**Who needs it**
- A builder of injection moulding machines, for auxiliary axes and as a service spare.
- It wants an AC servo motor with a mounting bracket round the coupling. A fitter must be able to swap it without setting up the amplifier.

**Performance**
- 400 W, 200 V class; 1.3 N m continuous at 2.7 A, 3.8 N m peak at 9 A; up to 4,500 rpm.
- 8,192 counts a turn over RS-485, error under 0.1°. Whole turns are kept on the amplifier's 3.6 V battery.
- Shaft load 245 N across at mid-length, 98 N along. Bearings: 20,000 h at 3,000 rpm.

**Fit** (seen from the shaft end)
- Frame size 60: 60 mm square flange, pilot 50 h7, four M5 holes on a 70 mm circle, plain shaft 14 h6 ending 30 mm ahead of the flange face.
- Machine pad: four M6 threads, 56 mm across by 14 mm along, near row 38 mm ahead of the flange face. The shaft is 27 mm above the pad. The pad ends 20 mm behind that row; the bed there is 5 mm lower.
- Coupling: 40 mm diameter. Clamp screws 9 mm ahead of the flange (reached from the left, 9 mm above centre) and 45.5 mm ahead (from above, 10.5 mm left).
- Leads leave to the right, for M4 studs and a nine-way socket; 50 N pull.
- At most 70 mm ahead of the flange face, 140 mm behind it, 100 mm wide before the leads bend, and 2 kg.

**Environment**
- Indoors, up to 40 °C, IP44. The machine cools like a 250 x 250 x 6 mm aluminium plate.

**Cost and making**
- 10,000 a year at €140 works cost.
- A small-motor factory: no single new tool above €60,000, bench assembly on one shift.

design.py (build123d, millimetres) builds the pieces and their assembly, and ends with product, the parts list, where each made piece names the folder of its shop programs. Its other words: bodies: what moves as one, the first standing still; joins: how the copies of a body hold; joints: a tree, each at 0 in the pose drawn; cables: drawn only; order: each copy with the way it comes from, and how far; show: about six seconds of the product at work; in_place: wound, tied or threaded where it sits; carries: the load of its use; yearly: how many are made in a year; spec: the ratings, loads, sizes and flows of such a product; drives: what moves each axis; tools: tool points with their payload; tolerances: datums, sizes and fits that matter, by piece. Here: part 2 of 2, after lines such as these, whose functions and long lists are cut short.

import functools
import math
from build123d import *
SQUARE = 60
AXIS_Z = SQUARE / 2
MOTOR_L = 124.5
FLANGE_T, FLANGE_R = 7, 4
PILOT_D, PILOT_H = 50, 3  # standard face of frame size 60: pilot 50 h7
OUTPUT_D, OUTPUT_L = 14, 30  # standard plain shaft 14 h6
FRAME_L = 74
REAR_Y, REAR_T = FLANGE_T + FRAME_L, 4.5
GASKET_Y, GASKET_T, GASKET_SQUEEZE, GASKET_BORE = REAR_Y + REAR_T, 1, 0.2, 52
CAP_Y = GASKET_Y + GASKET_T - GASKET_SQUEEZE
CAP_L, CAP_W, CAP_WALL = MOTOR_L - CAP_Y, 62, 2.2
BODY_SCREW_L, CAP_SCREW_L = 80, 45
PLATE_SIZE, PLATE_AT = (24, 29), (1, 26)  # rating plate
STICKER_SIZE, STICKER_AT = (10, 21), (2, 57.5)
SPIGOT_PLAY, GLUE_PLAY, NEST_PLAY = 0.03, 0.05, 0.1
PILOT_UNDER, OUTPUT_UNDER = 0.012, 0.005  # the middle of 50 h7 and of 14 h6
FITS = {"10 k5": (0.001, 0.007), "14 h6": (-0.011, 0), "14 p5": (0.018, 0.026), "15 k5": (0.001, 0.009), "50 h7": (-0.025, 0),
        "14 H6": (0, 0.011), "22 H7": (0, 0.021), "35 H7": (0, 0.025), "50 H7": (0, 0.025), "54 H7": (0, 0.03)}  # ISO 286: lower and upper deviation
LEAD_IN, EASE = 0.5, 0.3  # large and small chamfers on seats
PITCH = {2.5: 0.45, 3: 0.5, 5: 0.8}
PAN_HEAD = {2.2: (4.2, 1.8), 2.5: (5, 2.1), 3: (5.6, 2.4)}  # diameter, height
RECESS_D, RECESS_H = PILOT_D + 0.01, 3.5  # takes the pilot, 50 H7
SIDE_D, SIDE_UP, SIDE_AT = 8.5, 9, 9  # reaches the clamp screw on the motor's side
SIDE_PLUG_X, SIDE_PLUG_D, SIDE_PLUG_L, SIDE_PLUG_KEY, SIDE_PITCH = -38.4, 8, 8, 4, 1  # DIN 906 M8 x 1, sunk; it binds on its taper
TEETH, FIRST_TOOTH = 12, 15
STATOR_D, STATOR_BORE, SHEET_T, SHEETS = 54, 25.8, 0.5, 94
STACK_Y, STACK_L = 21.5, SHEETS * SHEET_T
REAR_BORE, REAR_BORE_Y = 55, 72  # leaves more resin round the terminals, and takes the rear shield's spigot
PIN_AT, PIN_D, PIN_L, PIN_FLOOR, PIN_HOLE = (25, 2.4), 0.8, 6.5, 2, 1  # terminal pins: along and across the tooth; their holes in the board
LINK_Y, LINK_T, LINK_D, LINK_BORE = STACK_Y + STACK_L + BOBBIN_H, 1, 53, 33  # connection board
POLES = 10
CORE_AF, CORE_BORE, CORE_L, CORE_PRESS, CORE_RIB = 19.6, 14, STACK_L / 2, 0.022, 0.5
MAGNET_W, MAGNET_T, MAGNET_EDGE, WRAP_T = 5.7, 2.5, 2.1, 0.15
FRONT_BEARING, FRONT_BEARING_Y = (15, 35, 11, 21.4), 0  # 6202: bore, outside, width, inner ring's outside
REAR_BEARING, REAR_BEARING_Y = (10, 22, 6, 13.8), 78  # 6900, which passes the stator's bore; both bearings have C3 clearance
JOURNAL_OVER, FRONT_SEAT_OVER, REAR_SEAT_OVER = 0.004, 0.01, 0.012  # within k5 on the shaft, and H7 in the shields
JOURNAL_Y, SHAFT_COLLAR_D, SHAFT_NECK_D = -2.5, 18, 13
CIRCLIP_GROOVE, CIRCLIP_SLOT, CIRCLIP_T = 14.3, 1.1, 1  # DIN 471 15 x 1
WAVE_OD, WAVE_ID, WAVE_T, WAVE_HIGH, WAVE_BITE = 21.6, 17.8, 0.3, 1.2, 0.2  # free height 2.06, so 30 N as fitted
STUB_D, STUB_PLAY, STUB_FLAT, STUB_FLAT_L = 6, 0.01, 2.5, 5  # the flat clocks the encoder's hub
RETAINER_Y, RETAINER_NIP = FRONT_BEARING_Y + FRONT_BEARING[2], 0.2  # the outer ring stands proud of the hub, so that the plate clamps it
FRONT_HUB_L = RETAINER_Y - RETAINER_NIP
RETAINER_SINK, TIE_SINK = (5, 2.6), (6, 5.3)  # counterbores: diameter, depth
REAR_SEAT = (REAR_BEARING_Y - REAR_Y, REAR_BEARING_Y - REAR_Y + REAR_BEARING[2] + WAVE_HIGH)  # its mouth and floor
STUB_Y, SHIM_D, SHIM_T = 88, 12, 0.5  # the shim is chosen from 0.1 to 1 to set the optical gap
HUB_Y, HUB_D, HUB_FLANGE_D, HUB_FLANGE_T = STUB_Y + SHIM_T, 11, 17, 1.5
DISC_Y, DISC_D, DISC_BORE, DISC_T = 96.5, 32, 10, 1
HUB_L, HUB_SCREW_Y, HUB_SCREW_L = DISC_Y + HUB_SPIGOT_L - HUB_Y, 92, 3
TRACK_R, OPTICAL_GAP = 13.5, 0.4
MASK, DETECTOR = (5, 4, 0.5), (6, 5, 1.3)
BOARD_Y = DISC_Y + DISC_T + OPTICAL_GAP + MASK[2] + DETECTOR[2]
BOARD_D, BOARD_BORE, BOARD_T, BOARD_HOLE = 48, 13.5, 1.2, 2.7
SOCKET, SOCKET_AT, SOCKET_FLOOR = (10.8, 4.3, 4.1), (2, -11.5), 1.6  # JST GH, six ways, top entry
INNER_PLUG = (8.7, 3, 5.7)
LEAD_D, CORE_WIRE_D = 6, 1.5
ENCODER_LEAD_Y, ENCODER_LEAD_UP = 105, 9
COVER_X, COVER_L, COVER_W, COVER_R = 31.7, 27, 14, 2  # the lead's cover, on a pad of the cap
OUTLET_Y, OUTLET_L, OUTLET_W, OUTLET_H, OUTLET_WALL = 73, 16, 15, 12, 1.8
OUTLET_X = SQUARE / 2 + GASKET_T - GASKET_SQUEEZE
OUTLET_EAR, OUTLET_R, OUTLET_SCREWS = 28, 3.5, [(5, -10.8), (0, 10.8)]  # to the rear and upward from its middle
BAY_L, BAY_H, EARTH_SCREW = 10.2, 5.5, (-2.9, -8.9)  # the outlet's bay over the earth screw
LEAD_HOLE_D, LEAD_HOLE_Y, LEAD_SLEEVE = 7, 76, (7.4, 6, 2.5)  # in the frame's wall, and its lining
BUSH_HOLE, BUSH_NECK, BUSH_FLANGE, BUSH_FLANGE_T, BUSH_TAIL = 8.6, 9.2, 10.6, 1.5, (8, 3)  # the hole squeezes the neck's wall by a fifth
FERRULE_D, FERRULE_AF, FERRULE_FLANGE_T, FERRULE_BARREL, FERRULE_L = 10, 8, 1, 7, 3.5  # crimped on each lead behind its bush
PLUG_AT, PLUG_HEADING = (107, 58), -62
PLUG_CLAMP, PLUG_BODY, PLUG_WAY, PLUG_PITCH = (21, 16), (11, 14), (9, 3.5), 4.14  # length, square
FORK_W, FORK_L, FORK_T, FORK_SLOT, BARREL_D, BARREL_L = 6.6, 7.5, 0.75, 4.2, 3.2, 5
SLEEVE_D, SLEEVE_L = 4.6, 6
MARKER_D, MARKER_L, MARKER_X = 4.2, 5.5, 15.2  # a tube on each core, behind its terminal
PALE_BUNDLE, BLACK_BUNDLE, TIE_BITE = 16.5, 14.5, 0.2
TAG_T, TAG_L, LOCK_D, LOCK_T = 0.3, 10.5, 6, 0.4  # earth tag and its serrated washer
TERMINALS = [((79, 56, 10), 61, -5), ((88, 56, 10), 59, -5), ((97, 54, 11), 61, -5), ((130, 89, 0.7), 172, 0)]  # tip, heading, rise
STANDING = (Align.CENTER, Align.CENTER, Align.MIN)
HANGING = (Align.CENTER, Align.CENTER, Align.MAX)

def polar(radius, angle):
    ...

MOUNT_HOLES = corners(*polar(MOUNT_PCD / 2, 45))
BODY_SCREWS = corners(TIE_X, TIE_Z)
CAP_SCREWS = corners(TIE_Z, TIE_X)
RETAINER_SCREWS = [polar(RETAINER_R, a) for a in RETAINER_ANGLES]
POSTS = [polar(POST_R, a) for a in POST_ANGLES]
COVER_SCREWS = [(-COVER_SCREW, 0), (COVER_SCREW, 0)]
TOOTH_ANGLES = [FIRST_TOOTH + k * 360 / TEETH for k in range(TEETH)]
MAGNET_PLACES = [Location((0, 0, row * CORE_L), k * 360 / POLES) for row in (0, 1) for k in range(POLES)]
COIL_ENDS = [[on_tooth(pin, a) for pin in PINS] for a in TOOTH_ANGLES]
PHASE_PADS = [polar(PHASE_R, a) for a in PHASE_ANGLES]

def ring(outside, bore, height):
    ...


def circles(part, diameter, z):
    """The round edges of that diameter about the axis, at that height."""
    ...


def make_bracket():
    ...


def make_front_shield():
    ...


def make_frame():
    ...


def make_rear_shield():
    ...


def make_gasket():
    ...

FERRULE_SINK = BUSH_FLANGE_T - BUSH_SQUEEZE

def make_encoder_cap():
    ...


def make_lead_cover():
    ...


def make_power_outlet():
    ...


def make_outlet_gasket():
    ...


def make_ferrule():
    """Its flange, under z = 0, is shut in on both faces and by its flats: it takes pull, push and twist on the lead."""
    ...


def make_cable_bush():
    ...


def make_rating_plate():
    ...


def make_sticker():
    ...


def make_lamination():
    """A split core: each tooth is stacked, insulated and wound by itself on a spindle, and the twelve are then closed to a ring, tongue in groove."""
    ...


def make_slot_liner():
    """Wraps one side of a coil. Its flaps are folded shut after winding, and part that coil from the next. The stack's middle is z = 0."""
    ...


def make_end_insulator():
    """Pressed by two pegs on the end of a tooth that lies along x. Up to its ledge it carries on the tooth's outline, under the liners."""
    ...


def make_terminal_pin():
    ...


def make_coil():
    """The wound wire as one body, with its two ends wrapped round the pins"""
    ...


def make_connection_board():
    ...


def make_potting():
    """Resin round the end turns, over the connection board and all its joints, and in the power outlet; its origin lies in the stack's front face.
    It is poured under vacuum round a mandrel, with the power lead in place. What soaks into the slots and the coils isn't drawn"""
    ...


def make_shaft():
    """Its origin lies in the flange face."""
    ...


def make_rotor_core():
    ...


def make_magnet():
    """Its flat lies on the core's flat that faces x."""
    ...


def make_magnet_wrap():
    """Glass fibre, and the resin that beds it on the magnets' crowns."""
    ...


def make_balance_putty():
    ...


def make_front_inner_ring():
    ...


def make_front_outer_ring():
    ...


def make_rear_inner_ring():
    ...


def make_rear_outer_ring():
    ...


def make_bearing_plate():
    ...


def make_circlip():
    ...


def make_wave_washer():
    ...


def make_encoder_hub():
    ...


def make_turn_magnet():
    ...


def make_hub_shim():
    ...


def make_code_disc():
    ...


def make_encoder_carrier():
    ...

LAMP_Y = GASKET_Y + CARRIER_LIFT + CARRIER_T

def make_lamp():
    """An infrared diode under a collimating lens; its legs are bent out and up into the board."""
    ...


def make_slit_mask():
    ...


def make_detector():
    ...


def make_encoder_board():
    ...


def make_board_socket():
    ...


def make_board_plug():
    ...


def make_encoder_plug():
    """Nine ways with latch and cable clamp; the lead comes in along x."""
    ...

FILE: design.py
def make_fork_terminal():
    """Its tips stand at x = 0, and the wire leaves along x."""
    with BuildPart() as fork:
        with BuildSketch() as flat:
            Polygon((0, -FORK_W / 2), (FORK_L - 2, -FORK_W / 2), (FORK_L, -1.3), (FORK_L + 1, -1.3), (FORK_L + 1, 1.3), (FORK_L, 1.3), (FORK_L - 2, FORK_W / 2), (0, FORK_W / 2), align=None)
            SlotOverall(10, FORK_SLOT, mode=Mode.SUBTRACT)
        extrude(amount=FORK_T)
        with BuildSketch(Plane.YZ.offset(FORK_L)):
            with Locations((0, BARREL_D / 2)):
                Circle(BARREL_D / 2)
                Circle(BARREL_D / 2 - FORK_T, mode=Mode.SUBTRACT)
        extrude(amount=BARREL_L)
    return fork.part


def make_terminal_sleeve():
    with BuildPart() as sleeve:
        with BuildSketch(Plane.YZ.offset(FORK_L + 1)):
            with Locations((0, BARREL_D / 2)):
                Circle(SLEEVE_D / 2)
                Circle(BARREL_D / 2, mode=Mode.SUBTRACT)
        extrude(amount=SLEEVE_L)
    return sleeve.part


def make_core_marker():
    with BuildPart() as marker:
        with BuildSketch(Plane.YZ.offset(MARKER_X)):
            with Locations((0, BARREL_D / 2)):
                Circle(MARKER_D / 2)
                Circle(CORE_WIRE_D / 2, mode=Mode.SUBTRACT)
        extrude(amount=MARKER_L)
    return marker.part


def cable_tie(bundle, width, tail):
    """Closed round a bundle that runs along x, with the head on top."""
    with BuildPart() as tie:
        with BuildSketch(Plane.YZ):
            Circle(bundle / 2 + 1)
            Circle(bundle / 2, mode=Mode.SUBTRACT)
        extrude(amount=width / 2, both=True)
        with Locations((0, 0, bundle / 2 + 0.3)):
            Box(width + 2, 4.6, 3.8, align=STANDING)
            Box(width, 1, 3.8 + tail, align=STANDING)
    return tie.part


def make_pale_tie():
    return cable_tie(PALE_BUNDLE, 3.6, 0)


def make_black_tie():
    return cable_tie(BLACK_BUNDLE, 2.5, 4)


def make_earth_tag():
    with BuildPart() as tag:
        with BuildSketch():
            Circle(5.5 / 2)
            with Locations((TAG_L / 2, 0)):
                SlotCenterToCenter(TAG_L, 3)
            Circle(3.2 / 2, mode=Mode.SUBTRACT)
            with Locations((TAG_L, 0)):
                Circle(1.4 / 2, mode=Mode.SUBTRACT)
        extrude(amount=TAG_T)
    return tag.part


def make_earth_washer():
    with BuildPart() as washer:
        add(ring(LOCK_D, 3.2, LOCK_T))
        with PolarLocations(3, 9):
            Box(1.4, 0.3, 2, mode=Mode.SUBTRACT)
    return washer.part


def make_lead_grommet():
    return ring(*LEAD_SLEEVE)


def make_side_plug():
    """Its thread tapers 1 in 16."""
    middle, taper = SIDE_PLUG_D / 2, SIDE_PLUG_L / 64
    with BuildPart() as plug:
        Cone(middle - taper, middle + taper, SIDE_PLUG_L, align=HANGING)
        chamfer(plug.edges().filter_by(GeomType.CIRCLE), 0.6 * SIDE_PITCH)
        with BuildSketch():
            RegularPolygon(SIDE_PLUG_KEY / 2, 6, major_radius=False)
        extrude(amount=-SIDE_PLUG_KEY, mode=Mode.SUBTRACT)
    return plug.part


# ---- Screws and washers
def socket_screw(d, length):
    head, key = {2.5: (4.5, 2), 3: (5.5, 2.5), 5: (8.5, 4)}[d]
    with BuildPart() as screw:
        Cylinder(head / 2, d, align=STANDING)
        Cylinder(d / 2, length, align=HANGING)
        chamfer(circles(screw, head, d) + circles(screw, d, -length), d / 10)
        with BuildSketch(Plane.XY.offset(d)):
            RegularPolygon(key / 2, 6, major_radius=False)
        extrude(amount=-0.55 * d, mode=Mode.SUBTRACT)
    return screw.part


def pan_screw(d, length):
    head, high = PAN_HEAD[d]
    with BuildPart() as screw:
        Cylinder(head / 2, high, align=STANDING)
        fillet(circles(screw, head, high), 0.5 * high)
        Cylinder(d / 2, length, align=HANGING)
        chamfer(circles(screw, d, -length), d / 10)
        with BuildSketch(Plane.XY.offset(high)):
            Rectangle(d, d / 5)
            Rectangle(d / 5, d)
        extrude(amount=-0.55 * high, mode=Mode.SUBTRACT)
    return screw.part


def make_flange_screw():
    return socket_screw(5, 16)


def make_body_screw():
    return socket_screw(3, BODY_SCREW_L)


def make_plate_screw():
    return socket_screw(2.5, 14)


def make_cap_screw():
    return pan_screw(3, CAP_SCREW_L)


def make_board_screw():
    return pan_screw(2.5, 20)


def make_outlet_screw():
    return pan_screw(2.5, 6)


def make_hub_screw():
    with BuildPart() as screw:
        Cylinder(3 / 2, HUB_SCREW_L, align=HANGING)
        chamfer(circles(screw, 3, -HUB_SCREW_L), 0.35)
        with BuildSketch():
            RegularPolygon(1.5 / 2, 6, major_radius=False)
        extrude(amount=-1.2, mode=Mode.SUBTRACT)
    return screw.part


def make_cover_screw():
    with BuildPart() as screw:
        add(pan_screw(2.2, 4.7))
        with Locations((0, 0, -4.5)):
            Cone(0.2, 2.2 / 2, 2, align=HANGING)
    return screw.part


def make_earth_screw():
    return pan_screw(3, 4)


def make_spring_washer():
    with BuildPart() as washer:
        add(ring(9.2, 5.1, 1.2))
        with Locations(Location((3.6, 0, 0.6), (30, 0, 0))):
            Box(4, 0.3, 5, mode=Mode.SUBTRACT)
    return washer.part


# ---- Places
def at(y, place=(0, 0), turn=0, forward=False):
    """A piece whose z runs along the motor, y behind the flange face."""
    return Location((0, y, AXIS_Z), (-90, 0, 0)) * Pos(*place) * Rot(0, 0, turn) * Rot(180 * forward, 0, 0)


def sideways(x, y, up):
    """A piece whose z points to +x."""
    return Plane((x, y, AXIS_Z + up), x_dir=(0, 1, 0), z_dir=(1, 0, 0)).location


def on_terminal(tip, heading, rise):
    return Pos(tip) * Rot(0, 0, heading) * Rot(0, -rise, 0)


def spot(place, *point):
    return (place * Pos(*point)).position


def way(place, *direction):
    return spot(place, *direction) - place.position


def route(first, points, last):
    """From first to last, each a point and a direction, smoothly through the points."""
    line = [Vector(p) for p in (first[0], *points, last[0])]
    ways = [Vector(first[1]), *((b - a).normalized() + (c - b).normalized() for a, b, c in zip(line, line[1:], line[2:])), Vector(last[1])]
    return [(p, w.normalized()) for p, w in zip(line, ways)]


FRONT, REAR, RIGHT, LEFT, ABOVE = (0, -1, 0), (0, 1, 0), (1, 0, 0), (-1, 0, 0), (0, 0, 1)
COVER_PLACE, OUTLET_PLACE = sideways(COVER_X, ENCODER_LEAD_Y, ENCODER_LEAD_UP), sideways(OUTLET_X, OUTLET_Y, 0)
ENCODER_FERRULE_PLACE = COVER_PLACE * Pos(0, 0, -FERRULE_SINK)
POWER_FERRULE_PLACE = OUTLET_PLACE * Pos(0, 0, OUTLET_H - CAP_WALL - BUSH_FLANGE_T)
PLUG_PLACE = Pos(*PLUG_AT, PLUG_CLAMP[1] / 2) * Rot(0, 0, PLUG_HEADING)
SOCKET_PLACE = at(BOARD_Y + BOARD_T, SOCKET_AT)
BOARD_PLUG_PLACE = SOCKET_PLACE * Pos(0, 0, SOCKET_FLOOR)
TAG_PLACE = sideways(SQUARE / 2, OUTLET_Y, 0) * Pos(*EARTH_SCREW) * Rot(0, 0, 90)
PALE_PLACE, BLACK_PLACE = Location((81, 91, 15.5), (0, 0, -25)), Location((140.5, 124, 8.5), (0, 0, -45))

# The power cores inside the motor: U, V, W and earth
CORE_LAY = [(1, -1), (-1, -1), (1, 1), (-1, 1)]  # where each lies in the sleeve, to the rear and upward
CORE_Y = LINK_Y + LINK_T + CORE_WIRE_D / 2 + GLUE_PLAY
CORE_STARTS = [*(spot(at(LINK_Y + LINK_T), *pad) for pad in PHASE_PADS), spot(TAG_PLACE, TAG_L, 0, TAG_T)]
CORE_WAYS_IN = [[(19, CORE_Y, 22.5), (22.5, CORE_Y, 27.3), (26.5, CORE_Y, 28.4), (30.5, CORE_Y, 28.4)],
                [(17, CORE_Y, 37), (20.5, CORE_Y, 31.2), (26.5, CORE_Y, 30), (30.5, CORE_Y, 30)],
                [(26.5, CORE_Y, 31.6), (30.5, CORE_Y, 31.6)], [(33.2, 71.4, 31.2)]]


def core_inside(k):
    """From its pad or tag to the end of the lead's sleeve."""
    return route((CORE_STARTS[k], Vector(CORE_WAYS_IN[k][0]) - CORE_STARTS[k]), CORE_WAYS_IN[k], (spot(POWER_FERRULE_PLACE, *CORE_LAY[k], -FERRULE_L), RIGHT))


def core_ways():
    """The room that the cores take in the resin, as straight runs"""
    size = CORE_WIRE_D + 3 * NEST_PLAY
    with BuildPart() as room:
        for k in range(len(TERMINALS)):
            points = [p for p, _ in core_inside(k)]
            for start, end in zip(points, points[1:]):
                with Locations(Plane((start + end) / 2, x_dir=(end - start).cross(Vector(REAR)), z_dir=end - start)):
                    Box(size, size, (end - start).length + size / 2)
    return room.part


if __name__ == "__main__":
    lamination, insulator, liner, coil, magnet = make_lamination(), make_end_insulator(), make_slot_liner(), make_coil(), make_magnet()
    core, putty, bush, fork, sleeve = make_rotor_core(), make_balance_putty(), make_cable_bush(), make_fork_terminal(), make_terminal_sleeve()
    ferrule, pin, marker = make_ferrule(), make_terminal_pin(), make_core_marker()
    assembly = Compound(children=[
        at(FLANGE_T) * make_frame(),  # Frame-1
        at(0) * make_front_shield(),  # Front shield-1
        at(REAR_Y) * make_rear_shield(),  # Rear shield-1
        *[at(TIE_SINK[1], p, forward=True) * make_body_screw() for p in BODY_SCREWS],  # Body screw
        *[at(STACK_Y + k * SHEET_T, turn=a) * lamination for a in TOOTH_ANGLES for k in range(SHEETS)],  # Lamination
        *[at(STACK_Y + STACK_L / 2, turn=a, forward=flip) * liner for flip in (False, True) for a in TOOTH_ANGLES],  # Slot liner
        *[at(STACK_Y, turn=a, forward=True) * insulator for a in TOOTH_ANGLES],  # End insulator
        *[at(STACK_Y + STACK_L, turn=a) * insulator for a in TOOTH_ANGLES],  # End insulator
        *[at(STACK_Y, turn=a) * coil for a in TOOTH_ANGLES],  # Coil
        *[at(STACK_Y + STACK_L + PIN_FLOOR, p) * pin for ends in COIL_ENDS for p in ends],  # Terminal pin
        at(LINK_Y) * make_connection_board(),  # Connection board-1
        at(STACK_Y) * make_potting(),  # Potting-1
        at(0) * make_shaft(),  # Shaft-1
        *[at(STACK_Y + row * CORE_L) * core for row in (0, 1)],  # Rotor core
        *[at(STACK_Y) * place * magnet for place in MAGNET_PLACES],  # Magnet
        at(STACK_Y) * make_magnet_wrap(),  # Magnet wrap-1
        at(STACK_Y, polar((CORE_AF + MAGNET_T) / 2, 0), forward=True) * putty,  # Balance putty-1
        at(STACK_Y + STACK_L, polar((CORE_AF + MAGNET_T) / 2, 180)) * putty,  # Balance putty-2
        at(FRONT_BEARING_Y) * make_front_inner_ring(),  # Front inner ring-1
        at(FRONT_BEARING_Y) * make_front_outer_ring(),  # Front outer ring-1
        at(FRONT_BEARING_Y - CIRCLIP_T) * make_circlip(),  # Circlip-1
        at(RETAINER_Y) * make_bearing_plate(),  # Bearing plate-1
        *[at(RETAINER_SINK[1] - PILOT_H, p, forward=True) * make_plate_screw() for p in RETAINER_SCREWS],  # Plate screw
        at(REAR_BEARING_Y) * make_rear_inner_ring(),  # Rear inner ring-1
        at(REAR_BEARING_Y) * make_rear_outer_ring(),  # Rear outer ring-1
        at(REAR_BEARING_Y + REAR_BEARING[2] - WAVE_BITE) * make_wave_washer(),  # Wave washer-1
        TAG_PLACE * make_earth_tag(),  # Earth tag-1
        TAG_PLACE * Pos(0, 0, TAG_T) * make_earth_washer(),  # Earth washer-1
        TAG_PLACE * Pos(0, 0, TAG_T + LOCK_T) * make_earth_screw(),  # Earth screw-1
        at(GASKET_Y) * make_encoder_carrier(),  # Encoder carrier-1
        at(LAMP_Y, (0, TRACK_R)) * make_lamp(),  # Lamp-1
        at(STUB_Y) * make_hub_shim(),  # Hub shim-1
        at(HUB_Y) * make_encoder_hub(),  # Encoder hub-1
        at(DISC_Y) * make_code_disc(),  # Code disc-1
        at(HUB_Y + HUB_L) * make_turn_magnet(),  # Turn magnet-1
        sideways(-STUB_FLAT - HUB_SCREW_L, HUB_SCREW_Y, 0) * Rot(180, 0, 0) * make_hub_screw(),  # Hub screw-1
        at(BOARD_Y - DETECTOR[2] - MASK[2], (0, TRACK_R)) * make_slit_mask(),  # Slit mask-1
        at(BOARD_Y - DETECTOR[2], (0, TRACK_R)) * make_detector(),  # Detector-1
        at(BOARD_Y) * make_encoder_board(),  # Encoder board-1
        *[at(BOARD_Y + BOARD_T, p) * make_board_screw() for p in POSTS],  # Board screw
        SOCKET_PLACE * make_board_socket(),  # Board socket-1
        BOARD_PLUG_PLACE * make_board_plug(),  # Board plug-1
        at(GASKET_Y) * make_gasket(),  # Gasket-1
        at(CAP_Y) * make_encoder_cap(),  # Encoder cap-1
        *[at(MOTOR_L, p) * make_cap_screw() for p in CAP_SCREWS],  # Cap screw
        COVER_PLACE * make_lead_cover(),  # Lead cover-1
        *[COVER_PLACE * Pos(*p, CAP_WALL) * make_cover_screw() for p in COVER_SCREWS],  # Cover screw
        COVER_PLACE * bush,  # Cable bush-1
        OUTLET_PLACE * Pos(0, 0, OUTLET_H - CAP_WALL) * bush,  # Cable bush-2
        ENCODER_FERRULE_PLACE * ferrule,  # Ferrule-1
        POWER_FERRULE_PLACE * ferrule,  # Ferrule-2
        sideways(REAR_BORE / 2, LEAD_HOLE_Y, 0) * make_lead_grommet(),  # Lead grommet-1
        sideways(SQUARE / 2, OUTLET_Y, 0) * make_outlet_gasket(),  # Outlet gasket-1
        OUTLET_PLACE * make_power_outlet(),  # Power outlet-1
        *[OUTLET_PLACE * Pos(*p, CAP_WALL) * make_outlet_screw() for p in OUTLET_SCREWS],  # Outlet screw
        Pos(*PLATE_AT, SQUARE) * make_rating_plate(),  # Rating plate-1
        Pos(*STICKER_AT, SQUARE) * make_sticker(),  # Sticker-1
        at(0, forward=True) * make_bracket(),  # Bracket-1
        sideways(SIDE_PLUG_X, -SIDE_AT, SIDE_UP) * Rot(180, 0, 0) * make_side_plug(),  # Side plug-1
        *[at(FLANGE_T, p) * make_spring_washer() for p in MOUNT_HOLES],  # Spring washer
        *[at(FLANGE_T + 1.2, p) * make_flange_screw() for p in MOUNT_HOLES],  # Flange screw
        PLUG_PLACE * make_encoder_plug(),  # Encoder plug-1
        *[on_terminal(*t) * fork for t in TERMINALS],  # Fork terminal
        *[on_terminal(*t) * sleeve for t in TERMINALS],  # Terminal sleeve
        *[on_terminal(*t) * marker for t in TERMINALS],  # Core marker
        PALE_PLACE * Rot(-120, 0, 0) * make_pale_tie(),  # Pale tie-1
        BLACK_PLACE * Rot(-10, 0, 0) * make_black_tie(),  # Black tie-1
    ])


def made(folder, material, finish):
    return {"folder": folder, "material": material, "finish": finish}


def bought(name, material, finish, grams, **more):
    return {"bought": name, "material": material, "finish": finish, "grams": grams, **more}


def thread(d, length, threaded):
    return {"male": True, "d": d, "pitch": PITCH[d], "from": [0, 0, threaded - length], "to": [0, 0, -length]}


def fit(d, grade, over, z):
    """The limits of a seat at that height on its piece, which is drawn so much over its nominal diameter d."""
    return {"at": [round((d + over) / 2, 4), 0, round(z, 2)], "size": [round(limit - over, 3) for limit in FITS[f"{d} {grade}"]]}


def copies(name, last, first=1):
    return [f"{name}-{k}" for k in range(first, last + 1)]


def put(names, way, travel):
    return {"put": [names] if isinstance(names, str) else names, "from": list(way), "travel": travel}


def sheets(tooth):
    return copies("Lamination", (tooth + 1) * SHEETS, tooth * SHEETS + 1)


def across(angle):
    """The way round the stator at that angle."""
    return way(at(0, turn=angle), 0, 1, 0)


def wound_tooth(tooth):
    k, side = tooth + 1, across(TOOTH_ANGLES[tooth])
    return {"group": f"tooth {k}", "steps": [
        *[put(name, REAR, 2) for name in sheets(tooth)],
        put(f"End insulator-{k}", FRONT, 10),
        put(f"End insulator-{k + TEETH}", REAR, 10),
        put(f"Slot liner-{k}", side, 15),
        put(f"Slot liner-{k + TEETH}", -side, 15),
        put(copies("Terminal pin", 2 * k, 2 * k - 1), REAR, 10),
        {"put": [f"Coil-{k}"], "in_place": "wound"}]}


def half_ring(half):
    """Six wound teeth, each pushed on the last in a nest."""
    teeth = range(half * TEETH // 2, (half + 1) * TEETH // 2)
    return {"group": f"half {half + 1}", "steps": [
        step for tooth in teeth for step in (wound_tooth(tooth), put(f"@tooth {tooth + 1}", across(TOOTH_ANGLES[tooth] - FIRST_TOOTH), 30))]}


BLACK, BODY_PAINT = "#1b1c1d plastic", "#2f3132 paint"
TERMINAL_NAME = "insulated crimp fork terminal 1.25-4, 19 A 600 V"
CONNECTOR_NAME = "keyed six-way wire-to-board connector JST GH, top entry, latching, 1 A 50 V"


def cable(d, finish, stations):
    return {"d": d, "finish": finish, "through": [["stator", [round(v, 2) for v in p], [round(v, 3) for v in w]] for p, w in stations]}


def pale(angle):
    """Where a lead lies against the pale tie."""
    return spot(PALE_PLACE, 0, *polar((PALE_BUNDLE - LEAD_D) / 2 + TIE_BITE, angle))


def black(angle):
    """Where a lead lies against the black tie."""
    return spot(BLACK_PLACE, 0, *polar((BLACK_BUNDLE - LEAD_D) / 2 + TIE_BITE, angle))


ENCODER_Z = AXIS_Z + ENCODER_LEAD_UP
ENCODER_JACKET = (spot(ENCODER_FERRULE_PLACE, 0, 0, -FERRULE_L), RIGHT)
# A loop under the cap lets it be lifted to reach the plug
ENCODER_LOOP = [(-1.5, 116.5, 40.5), (-11, 120.5, 35), (-14.5, 119, 25), (-9, 113.5, 17), (0, 108, 18), (7.5, 105.5, 28.5), (15.5, 105, 37)]
ENCODER_ROUTE = route(ENCODER_JACKET, [
    (38.5, ENCODER_LEAD_Y, ENCODER_Z), (52, 104, 36.5), (68, 101, 24), pale(5), (104, 89, 19), (123, 83, 22), (146, 90, 21), (152, 106, 17), black(75), (120, 131, 14),
    (97, 133, 14), (74, 129, 11), (65, 117, 9), (66, 102, 8), pale(225), (98, 74, 16), (124, 74, 17), (154, 87, 9), (158, 106, 5), black(-10), (128, 141, 6),
    (90, 141, 3.4), (74, 116, 5), pale(298), (98, 73, 5), spot(PLUG_PLACE, 0, 0, 0)], (spot(PLUG_PLACE, 8, 0, 0), way(PLUG_PLACE, 1, 0, 0)))
POWER_ROUTE = route((spot(POWER_FERRULE_PLACE, 0, 0, -FERRULE_L), RIGHT), [
    (46, OUTLET_Y, AXIS_Z), (54, 74.5, 29.5), pale(75), (103, 93, 25), (125, 95, 26), (138, 105, 20), black(165), (119, 135, 5.5), (96, 135, 6.5), (69, 108, 12),
    pale(158), (119, 86, 14), (138, 96, 10), (143, 109, 7), black(260)], ((134, 129, 3.2), (-0.8, 0.6, 0)))
CORE_COLOURS = ["red plastic", "white plastic", "black plastic", "#6aa822 plastic"]  # U, V, W, earth
CORE_WAYS_OUT = [
    [(125, 132, 1), (108, 132, 1), (92, 122, 1), (89, 100, 2), (94, 86, 7)],
    [(125, 130, 1), (110, 130, 1), (95, 121, 1), (95, 100, 3), (103, 85, 6)],
    [(125, 129, 2), (112, 128, 1), (99, 119, 1), (101, 100, 3), (111, 86, 6)],
    [(124, 127, 3), (111, 125, 3), (98, 120, 4), (94, 108, 4), (100, 96, 3)],
]


def power_core(k):
    """One core of the power lead, from its crimped terminal through the sleeve to its pad or tag."""
    (aside, up), terminal = CORE_LAY[k], on_terminal(*TERMINALS[k])
    sides = [Vector(ABOVE).cross(w).normalized() for _, w in POWER_ROUTE]
    _, *sleeved, last = [(p + side * aside + w.cross(side) * up, w) for (p, w), side in zip(POWER_ROUTE, sides)]
    marker, barrel = [(spot(terminal, x, 0, BARREL_D / 2), way(terminal, -1, 0, 0)) for x in (MARKER_X + MARKER_L, FORK_L + BARREL_L)]
    stations = core_inside(k) + sleeved + route(last, CORE_WAYS_OUT[k], marker) + [barrel]
    return cable(CORE_WIRE_D, CORE_COLOURS[k], [(p, -w) for p, w in stations[::-1]])


# Supplies, all from the amplifier in the machine's cabinet, which also holds the breaker, the overload trip, the stop button's input, the contactor and the dynamic brake:
# - U, V, W: three-phase, 200 V class, 2.7 A rated and 9 A peak; fork terminals, AWG 19 cores, connection board, terminal pins, four coils a phase, star point.
# - Earth: fork terminal, green-yellow core, tag and screw of its own on a bare spot of the frame, under the power outlet.
# - Encoder: 5 V 60 mA; nine-way plug, shielded lead, board plug, encoder board, lamp and detector; one RS-485 pair carries the angle back.
# - Battery: 3.6 V, under 10 uA, by the same lead; through a resistor and a diode it feeds only the turn counter and its two magnetic latches.
# There is no brake and no fan.
CABLES = [
    cable(3, "grey plastic", route((spot(BOARD_PLUG_PLACE, 0, 0, INNER_PLUG[2]), REAR), ENCODER_LOOP, ENCODER_JACKET) + ENCODER_ROUTE[1:2]),
    cable(LEAD_D, "#232425 rubber", ENCODER_ROUTE),
    cable(LEAD_D, "#101011 plastic", POWER_ROUTE),
    *[power_core(k) for k in range(len(TERMINALS))],
]

product = {
    "name": "AC servo motor 400 W with coupling bracket",
    "yearly": 10000,
    "pieces": {
        "Frame": made("frame", "aluminium 6063-T6", BODY_PAINT),
        "Front shield": made("front_shield", "aluminium A380", "#a19f9a aluminium"),
        "Rear shield": made("rear_shield", "aluminium A380", "#1b1c1d paint"),
        "Bracket": made("bracket", "aluminium A356", "#9b9994 cast aluminium"),
        "Lamination": made("lamination", "electrical steel M400-50A", "grey steel"),
        "Slot liner": made("slot_liner", "PEN", "white plastic"),
        "End insulator": made("end_insulator", "PBT-GF30 V0", "white plastic"),
        "Connection board": made("connection_board", "FR4", "green"),
        "Shaft": made("shaft", "steel C45", "bright steel"),
        "Rotor core": made("rotor_core", "sintered steel", "grey steel"),
        "Bearing plate": made("bearing_plate", "structural steel S355", "zinc steel"),
        "Encoder hub": made("encoder_hub", "aluminium 6061-T6", "aluminium"),
        "Encoder carrier": made("encoder_carrier", "PBT-GF30", BLACK),
        "Encoder board": made("encoder_board", "FR4", "green"),
        "Encoder cap": made("encoder_cap", "PBT-GF30 V0", BLACK),
        "Gasket": made("gasket", "rubber NBR", "black rubber"),
        "Power outlet": made("power_outlet", "PBT-GF30 V0", BLACK),
        "Outlet gasket": made("outlet_gasket", "rubber NBR", "black rubber"),
        "Lead cover": made("lead_cover", "PBT-GF30 V0", BLACK),
        "Cable bush": made("cable_bush", "rubber NBR", "black rubber"),
        "Rating plate": made("rating_plate", "PET", "#dcdee0 plastic"),
        "Sticker": made("sticker", "PET", "#b4b6b8 plastic"),
        "Coil": bought("enamelled copper wire 0.574 mm (AWG 23), heavy build, class F, 58 turns wound on the motor's stator tooth", "copper", "copper", 16.2),
        "Terminal pin": bought("bobbin terminal pin 0.8 x 6.5, knurled foot, tinned", "phosphor bronze", "tinned", 0.03),
        "Potting": bought("filled epoxy potting resin, class F", "epoxy resin", "#6b4a22 plastic", 28),
        "Magnet": bought("neodymium rotor magnet N48SH, loaf section 5.7 x 2.5 x 23.5, motor grade", "neodymium", "nickel", 2.4),
        "Magnet wrap": bought("glass fibre tape with epoxy, 0.15 thick", "glass fibre", "#c9c48f plastic", 1.9),
        "Balance putty": bought("epoxy balancing putty", "epoxy resin", "blue plastic", 0.01),
        "Front inner ring": {"bought": "BEARING 6202"},
        "Front outer ring": {"bought": "BEARING 6202"},
        "Rear inner ring": {"bought": "BEARING 6900"},
        "Rear outer ring": {"bought": "BEARING 6900"},
        "Circlip": bought("shaft circlip DIN 471 15 x 1, groove 14.3 x 1.1", "spring steel", "blackened spring steel", 0.72),
        "Wave washer": bought("wave spring washer for bearing 608, 21.6 x 17.8 x 0.3, 30 N", "spring steel", "bright steel", 0.28, flexible=True),
        "Code disc": bought("chrome-on-glass encoder code disc 32 x 10 x 1, 2048 lines and an absolute track", "glass", "chrome", 1.8),
        "Turn magnet": bought("two-pole encoder ring 12 x 6.1 x 2, magnetised across, N35SH, 150 C", "neodymium", "nickel", 1.27),
        "Slit mask": bought("chrome-on-glass slit mask 5 x 4 x 0.5", "glass", "clear", 0.03),
        "Detector": bought("optical encoder sensor chip, photodiode array with serial output, 5 V 10 mA, 105 C", "epoxy resin", "black plastic", 0.08),
        "Lamp": bought("infrared LED 850 nm with collimating lens, 20 mA, 105 C", "epoxy resin", "clear", 0.25),
        "Board socket": bought(CONNECTOR_NAME, "PA6", "white plastic", 0.2),
        "Board plug": bought(CONNECTOR_NAME, "PA6", "white plastic", 0.15),
        "Encoder plug": bought("nine-way latching plug, 4.14 pitch, with cable clamp", "PA6", BLACK, 9),
        "Fork terminal": bought(TERMINAL_NAME, "copper, tinned", "tin", 0.5),
        "Terminal sleeve": bought(TERMINAL_NAME, "PVC", "#e6e3c8 plastic", 0.07),
        "Core marker": bought("wire marker tube 4.2 x 5.5", "PVC", "#eeeee4 plastic", 0.08),
        "Earth tag": bought("solder tag M3, straight", "brass, tinned", "tinned", 0.11),
        "Earth washer": bought("serrated lock washer DIN 6798 A M3, 3.2 x 6 x 0.4", "zinc steel", "zinc steel", 0.05),
        "Pale tie": bought("cable tie 3.6 x 140, nylon, 180 N", "pa66", "#b9bcc4 plastic", 0.5, flexible=True),
        "Black tie": bought("cable tie 2.5 x 100, nylon, 80 N", "pa66", BLACK, 0.3, flexible=True),
        "Ferrule": bought("crimp ferrule with a flange of two flats, strain relief for 6 mm cable", "brass, tinned", "tinned", 0.58),
        "Lead grommet": bought("silicone sleeve grommet for a 7 mm hole, 2.5 long", "silicone", "white plastic", 0.04),
        "Side plug": bought("taper screw plug DIN906 M8x1, steel, hexagon socket 4", "mild steel S235", "blackened steel", 2.5,
                            threads=[{"male": True, "d": SIDE_PLUG_D, "pitch": SIDE_PITCH, "taper": "1:16", "from": [0, 0, 0], "to": [0, 0, -SIDE_PLUG_L]}]),
        "Flange screw": {"bought": "ISO4762 M5x16", "finish": "zinc steel"},
        "Spring washer": bought("spring lock washer M5, DIN 127 B, 5.1 x 9.2 x 1.2", "zinc steel", "zinc steel", 0.36),
        "Body screw": bought("long socket cap screw DIN 912 M3 x 80, 12.9", "steel", "blackened steel", 4.9, threads=[thread(3, BODY_SCREW_L, 18)]),
        "Plate screw": {"bought": "ISO4762 M2.5x14"},
        "Cap screw": bought("long pan head screw DIN 7985 M3 x 45", "steel", "zinc steel", 2.9, threads=[thread(3, CAP_SCREW_L, 25)]),
        "Board screw": {"bought": "ISO7045 M2.5x20"},
        "Outlet screw": {"bought": "ISO7045 M2.5x6", "finish": "zinc steel"},
        "Cover screw": {"bought": "TAPPING 2.2x6.5", "finish": "zinc steel"},
        "Hub screw": {"bought": "ISO4026 M3x3"},
        "Earth screw": {"bought": "ISO7045 M3x4"},
        "Hub shim": bought("shim ring 6 x 12 x 0.5, steel, DIN 988", "steel strip, cold rolled", "steel", 0.33),
    },

    "tolerances": {
        "Shaft": {"datums": [[SHAFT_COLLAR_D / 2 - LEAD_IN, 0, RETAINER_Y], [FRONT_BEARING[0] / 2, 0, FRONT_BEARING_Y + FRONT_BEARING[2] / 2]],
                  "features": [fit(OUTPUT_D, "h6", -OUTPUT_UNDER, -OUTPUT_L / 2),
                               fit(FRONT_BEARING[0], "k5", JOURNAL_OVER, FRONT_BEARING_Y + FRONT_BEARING[2] / 2),
                               fit(CORE_BORE, "p5", CORE_PRESS, STACK_Y + CORE_L),
                               fit(REAR_BEARING[0], "k5", JOURNAL_OVER, REAR_BEARING_Y + REAR_BEARING[2] / 2)]},
        "Rotor core": {"features": [fit(CORE_BORE, "H6", 0, CORE_L / 2)]},
        "Frame": {"features": [fit(STATOR_D, "H7", 0, FRAME_L / 2)]},
        "Front shield": {"features": [fit(PILOT_D, "h7", -PILOT_UNDER, -PILOT_H / 2), fit(FRONT_BEARING[1], "H7", FRONT_SEAT_OVER, FRONT_HUB_L / 2)]},
        "Rear shield": {"features": [fit(REAR_BEARING[1], "H7", REAR_SEAT_OVER, sum(REAR_SEAT) / 2)]},
        "Bracket": {"features": [fit(PILOT_D, "H7", RECESS_D - PILOT_D, RECESS_H / 2)]},
    },
    "bodies": {
        "stator": ["Frame-1"],
        "rotor": ["Shaft-1", *copies("Rotor core", 2), *copies("Magnet", 2 * POLES), "Magnet wrap-1", *copies("Balance putty", 2), "Front inner ring-1",
                  "Rear inner ring-1", "Circlip-1", "Hub shim-1", "Encoder hub-1", "Code disc-1", "Turn magnet-1", "Hub screw-1"],
    },
    "joins": [
        *[[*pair, "glue"] for tooth in range(TEETH) for pair in zip(sheets(tooth), sheets(tooth)[1:])],
        # The frame is shrunk on the ring of twelve teeth, which wedge each other; the resin then bonds each of them
        *[[sheets(tooth)[end], "Potting-1", "glue"] for tooth in range(TEETH) for end in (0, -1)],
        *[[f"End insulator-{k + 1}", sheets(k % TEETH)[-(k // TEETH)], "press"] for k in range(2 * TEETH)],
        *[[f"Terminal pin-{k + 1}", f"End insulator-{TEETH + k // 2 + 1}", "press"] for k in range(2 * TEETH)],
        *[[f"Terminal pin-{k + 1}", name, "solder"] for k in range(2 * TEETH) for name in (f"Coil-{k // 2 + 1}", "Connection board-1")],
        *[[name, "Potting-1", "glue"] for name in ("Frame-1", "Ferrule-2", "Connection board-1", *copies("Slot liner", 2 * TEETH), *copies("Coil", TEETH))],
        *[[name, "Shaft-1", "press"] for name in (*copies("Rotor core", 2), "Front inner ring-1", "Rear inner ring-1")],
        *[[f"Magnet-{k + 1}", f"Rotor core-{k // POLES + 1}", "glue"] for k in range(2 * POLES)],
        *[["Magnet wrap-1", name, "glue"] for name in copies("Magnet", 2 * POLES)],
        ["Balance putty-1", "Magnet-1", "glue"],
        ["Balance putty-2", "Magnet-16", "glue"],
        ["Circlip-1", "Shaft-1", "snap"],
        ["Code disc-1", "Encoder hub-1", "glue"],
        ["Turn magnet-1", "Encoder hub-1", "glue"],
        # Thread locker, which a driver can undo
        ["Hub screw-1", "Encoder hub-1", "glue"],
        *[[name, "Bearing plate-1", "glue"] for name in copies("Plate screw", 3)],
        *[[name, "Rear shield-1", "glue"] for name in (*copies("Body screw", 4), *copies("Board screw", 3), *copies("Cap screw", 4))],
        *[[name, "Frame-1", "glue"] for name in copies("Outlet screw", 2)],
        ["Lamp-1", "Encoder carrier-1", "glue"],
        ["Lamp-1", "Encoder board-1", "solder"],
        ["Detector-1", "Encoder board-1", "solder"],
        ["Slit mask-1", "Detector-1", "glue"],
        ["Board socket-1", "Encoder board-1", "solder"],
        ["Cable bush-1", "Lead cover-1", "snap"],
        ["Cable bush-2", "Power outlet-1", "snap"],
        ["Lead grommet-1", "Frame-1", "press"],
        ["Rating plate-1", "Frame-1", "glue"],
        ["Sticker-1", "Frame-1", "glue"],
    ],
    "joints": [{"name": "shaft", "type": "hinge", "on": "stator", "moves": "rotor", "at": [0, 0, AXIS_Z], "axis": [0, -1, 0]}],
    "drives": [{"joint": "shaft", "by": ["Coil-1", "Magnet-1"], "rated": 1.3, "peak": 3.8, "speed": 4500 * 6, "brake": False}],
    "tools": [{"on": "Shaft-1", "at": [0, -OUTPUT_L / 2, AXIS_Z], "payload_kg": 25}],  # 245 N across the shaft
    "cables": CABLES,
    "order": [
        put("Frame-1", ABOVE, 70),
        {"group": "wound core", "steps": [
            half_ring(0), put("@half 1", across(0), 30),
            half_ring(1), put("@half 2", across(180), 30),
            put("Connection board-1", REAR, 10),
        ]},
        put("@wound core", REAR, 75),
        # The power lead comes with outlet, bush, ferrule and gasket threaded on. Its cores go in through the grommet and are soldered from above, in the open frame.
        put("Lead grommet-1", RIGHT, 10),
        put("Earth tag-1", RIGHT, 10),
        put("Earth washer-1", RIGHT, 10),
        put("Earth screw-1", RIGHT, 12),
        put("Outlet gasket-1", RIGHT, 10),
        {"group": "outlet", "steps": [put("Power outlet-1", RIGHT, 10), put("Cable bush-2", RIGHT, 15), put("Ferrule-2", LEFT, 15)]},
        put("@outlet", RIGHT, 20),
        put(copies("Outlet screw", 2), RIGHT, 25),  # until the gasket has lost a fifth, about 0.1 N m
        {"put": ["Potting-1"], "in_place": "poured"},
        {"group": "rotor", "steps": [
            put("Shaft-1", REAR, 10),
            *[put(name, REAR, 85) for name in copies("Rotor core", 2)],  # the press fixture holds their ribs in line with each other and with the shaft's flat
            *[put(name, FRONT, 80) for name in copies("Magnet", POLES)],
            *[put(name, REAR, 60) for name in copies("Magnet", 2 * POLES, POLES + 1)],
            {"put": ["Magnet wrap-1"], "in_place": "wound"},
            put("Balance putty-1", FRONT, 55),
            put("Balance putty-2", REAR, 35),
            put(["Front inner ring-1", "Front outer ring-1"], FRONT, 45),
            put("Circlip-1", FRONT, 35),
            put(["Rear inner ring-1", "Rear outer ring-1"], REAR, 25),
            put("Front shield-1", FRONT, 45),
            put("Bearing plate-1", REAR, 90),
            put(copies("Plate screw", 3), FRONT, 20),
        ]},
        put("@rotor", FRONT, 100),
        {"group": "rear end", "steps": [put("Rear shield-1", REAR, 10), put("Wave washer-1", FRONT, 10)]},  # a dab of grease keeps the washer in its seat
        put("@rear end", REAR, 30),
        put(copies("Body screw", 4), FRONT, 90),  # to 0.9 N m: their threads are in aluminium, and the warm frame draws them tighter
        put("Encoder carrier-1", REAR, 20),
        put("Lamp-1", REAR, 20),
        put("Hub shim-1", REAR, 20),
        put("Encoder hub-1", REAR, 20),
        put("Hub screw-1", LEFT, 35),
        put("Code disc-1", REAR, 10),  # the shaft is turned under a microscope, and the track is centred to 0.005 before the glue is cured by light
        put("Turn magnet-1", REAR, 10),
        {"group": "sensor board", "steps": [
            put("Encoder board-1", REAR, 10), put("Detector-1", FRONT, 10),
            put("Slit mask-1", FRONT, 10),  # set to 0.01 under a camera, in a jig that takes the board by its two peg holes
            put(["Board socket-1", "Board plug-1"], REAR, 10)]},  # the plug is crimped on the lead, and goes in just before the cap
        put("@sensor board", REAR, 10),
        put(copies("Board screw", 3), REAR, 30),
        # Phasing: the motor is driven as a generator, and the angle from phase U's zero crossing to the disc's zero is stored in the encoder
        put("Gasket-1", REAR, 25),
        {"group": "cap", "steps": [
            put("Encoder cap-1", REAR, 10), put("Ferrule-1", RIGHT, 10),
            {"group": "cover", "steps": [put("Lead cover-1", RIGHT, 10), put("Cable bush-1", RIGHT, 15)]},
            put("@cover", RIGHT, 10), put(copies("Cover screw", 2), RIGHT, 12)]},
        put("@cap", REAR, 30),
        put(copies("Cap screw", 4), REAR, 55),  # to 0.2 N m; the cap's ribs then stand on the shield's ring
        put(["Rating plate-1", "Sticker-1"], ABOVE, 10),
        put("Bracket-1", FRONT, 40),
        put(copies("Spring washer", 4), REAR, 125),
        put(copies("Flange screw", 4), REAR, 140),
        put("Side plug-1", LEFT, 15),
        put("Encoder plug-1", ABOVE, 30),
        *[put([f"Fork terminal-{k}", f"Terminal sleeve-{k}"], ABOVE, 30) for k in range(1, len(TERMINALS) + 1)],
        put(copies("Core marker", len(TERMINALS)), ABOVE, 30),
        {"put": ["Pale tie-1", "Black tie-1"], "in_place": "tied"},
    ],
    "show": [{"move": {"shaft": 720}, "seconds": 2}, {"move": {"shaft": 450}, "seconds": 1}, {"move": {"shaft": 360}, "seconds": 1},
             {"move": {"shaft": 1440}, "seconds": 2, "steady": True}],
    "carries": [{"on": ["Shaft-1"], "newtons": 245}],
    "spec": {
        "grams": 1800, "volts": 200, "watts": 400, "ip": 44,
        "loads": [{"joint": "shaft", "newton_metres": 3.8}, {"on": "Shaft-1", "newtons": 98, "way": list(REAR), "at": [0, -OUTPUT_L, AXIS_Z]}],
    },
}
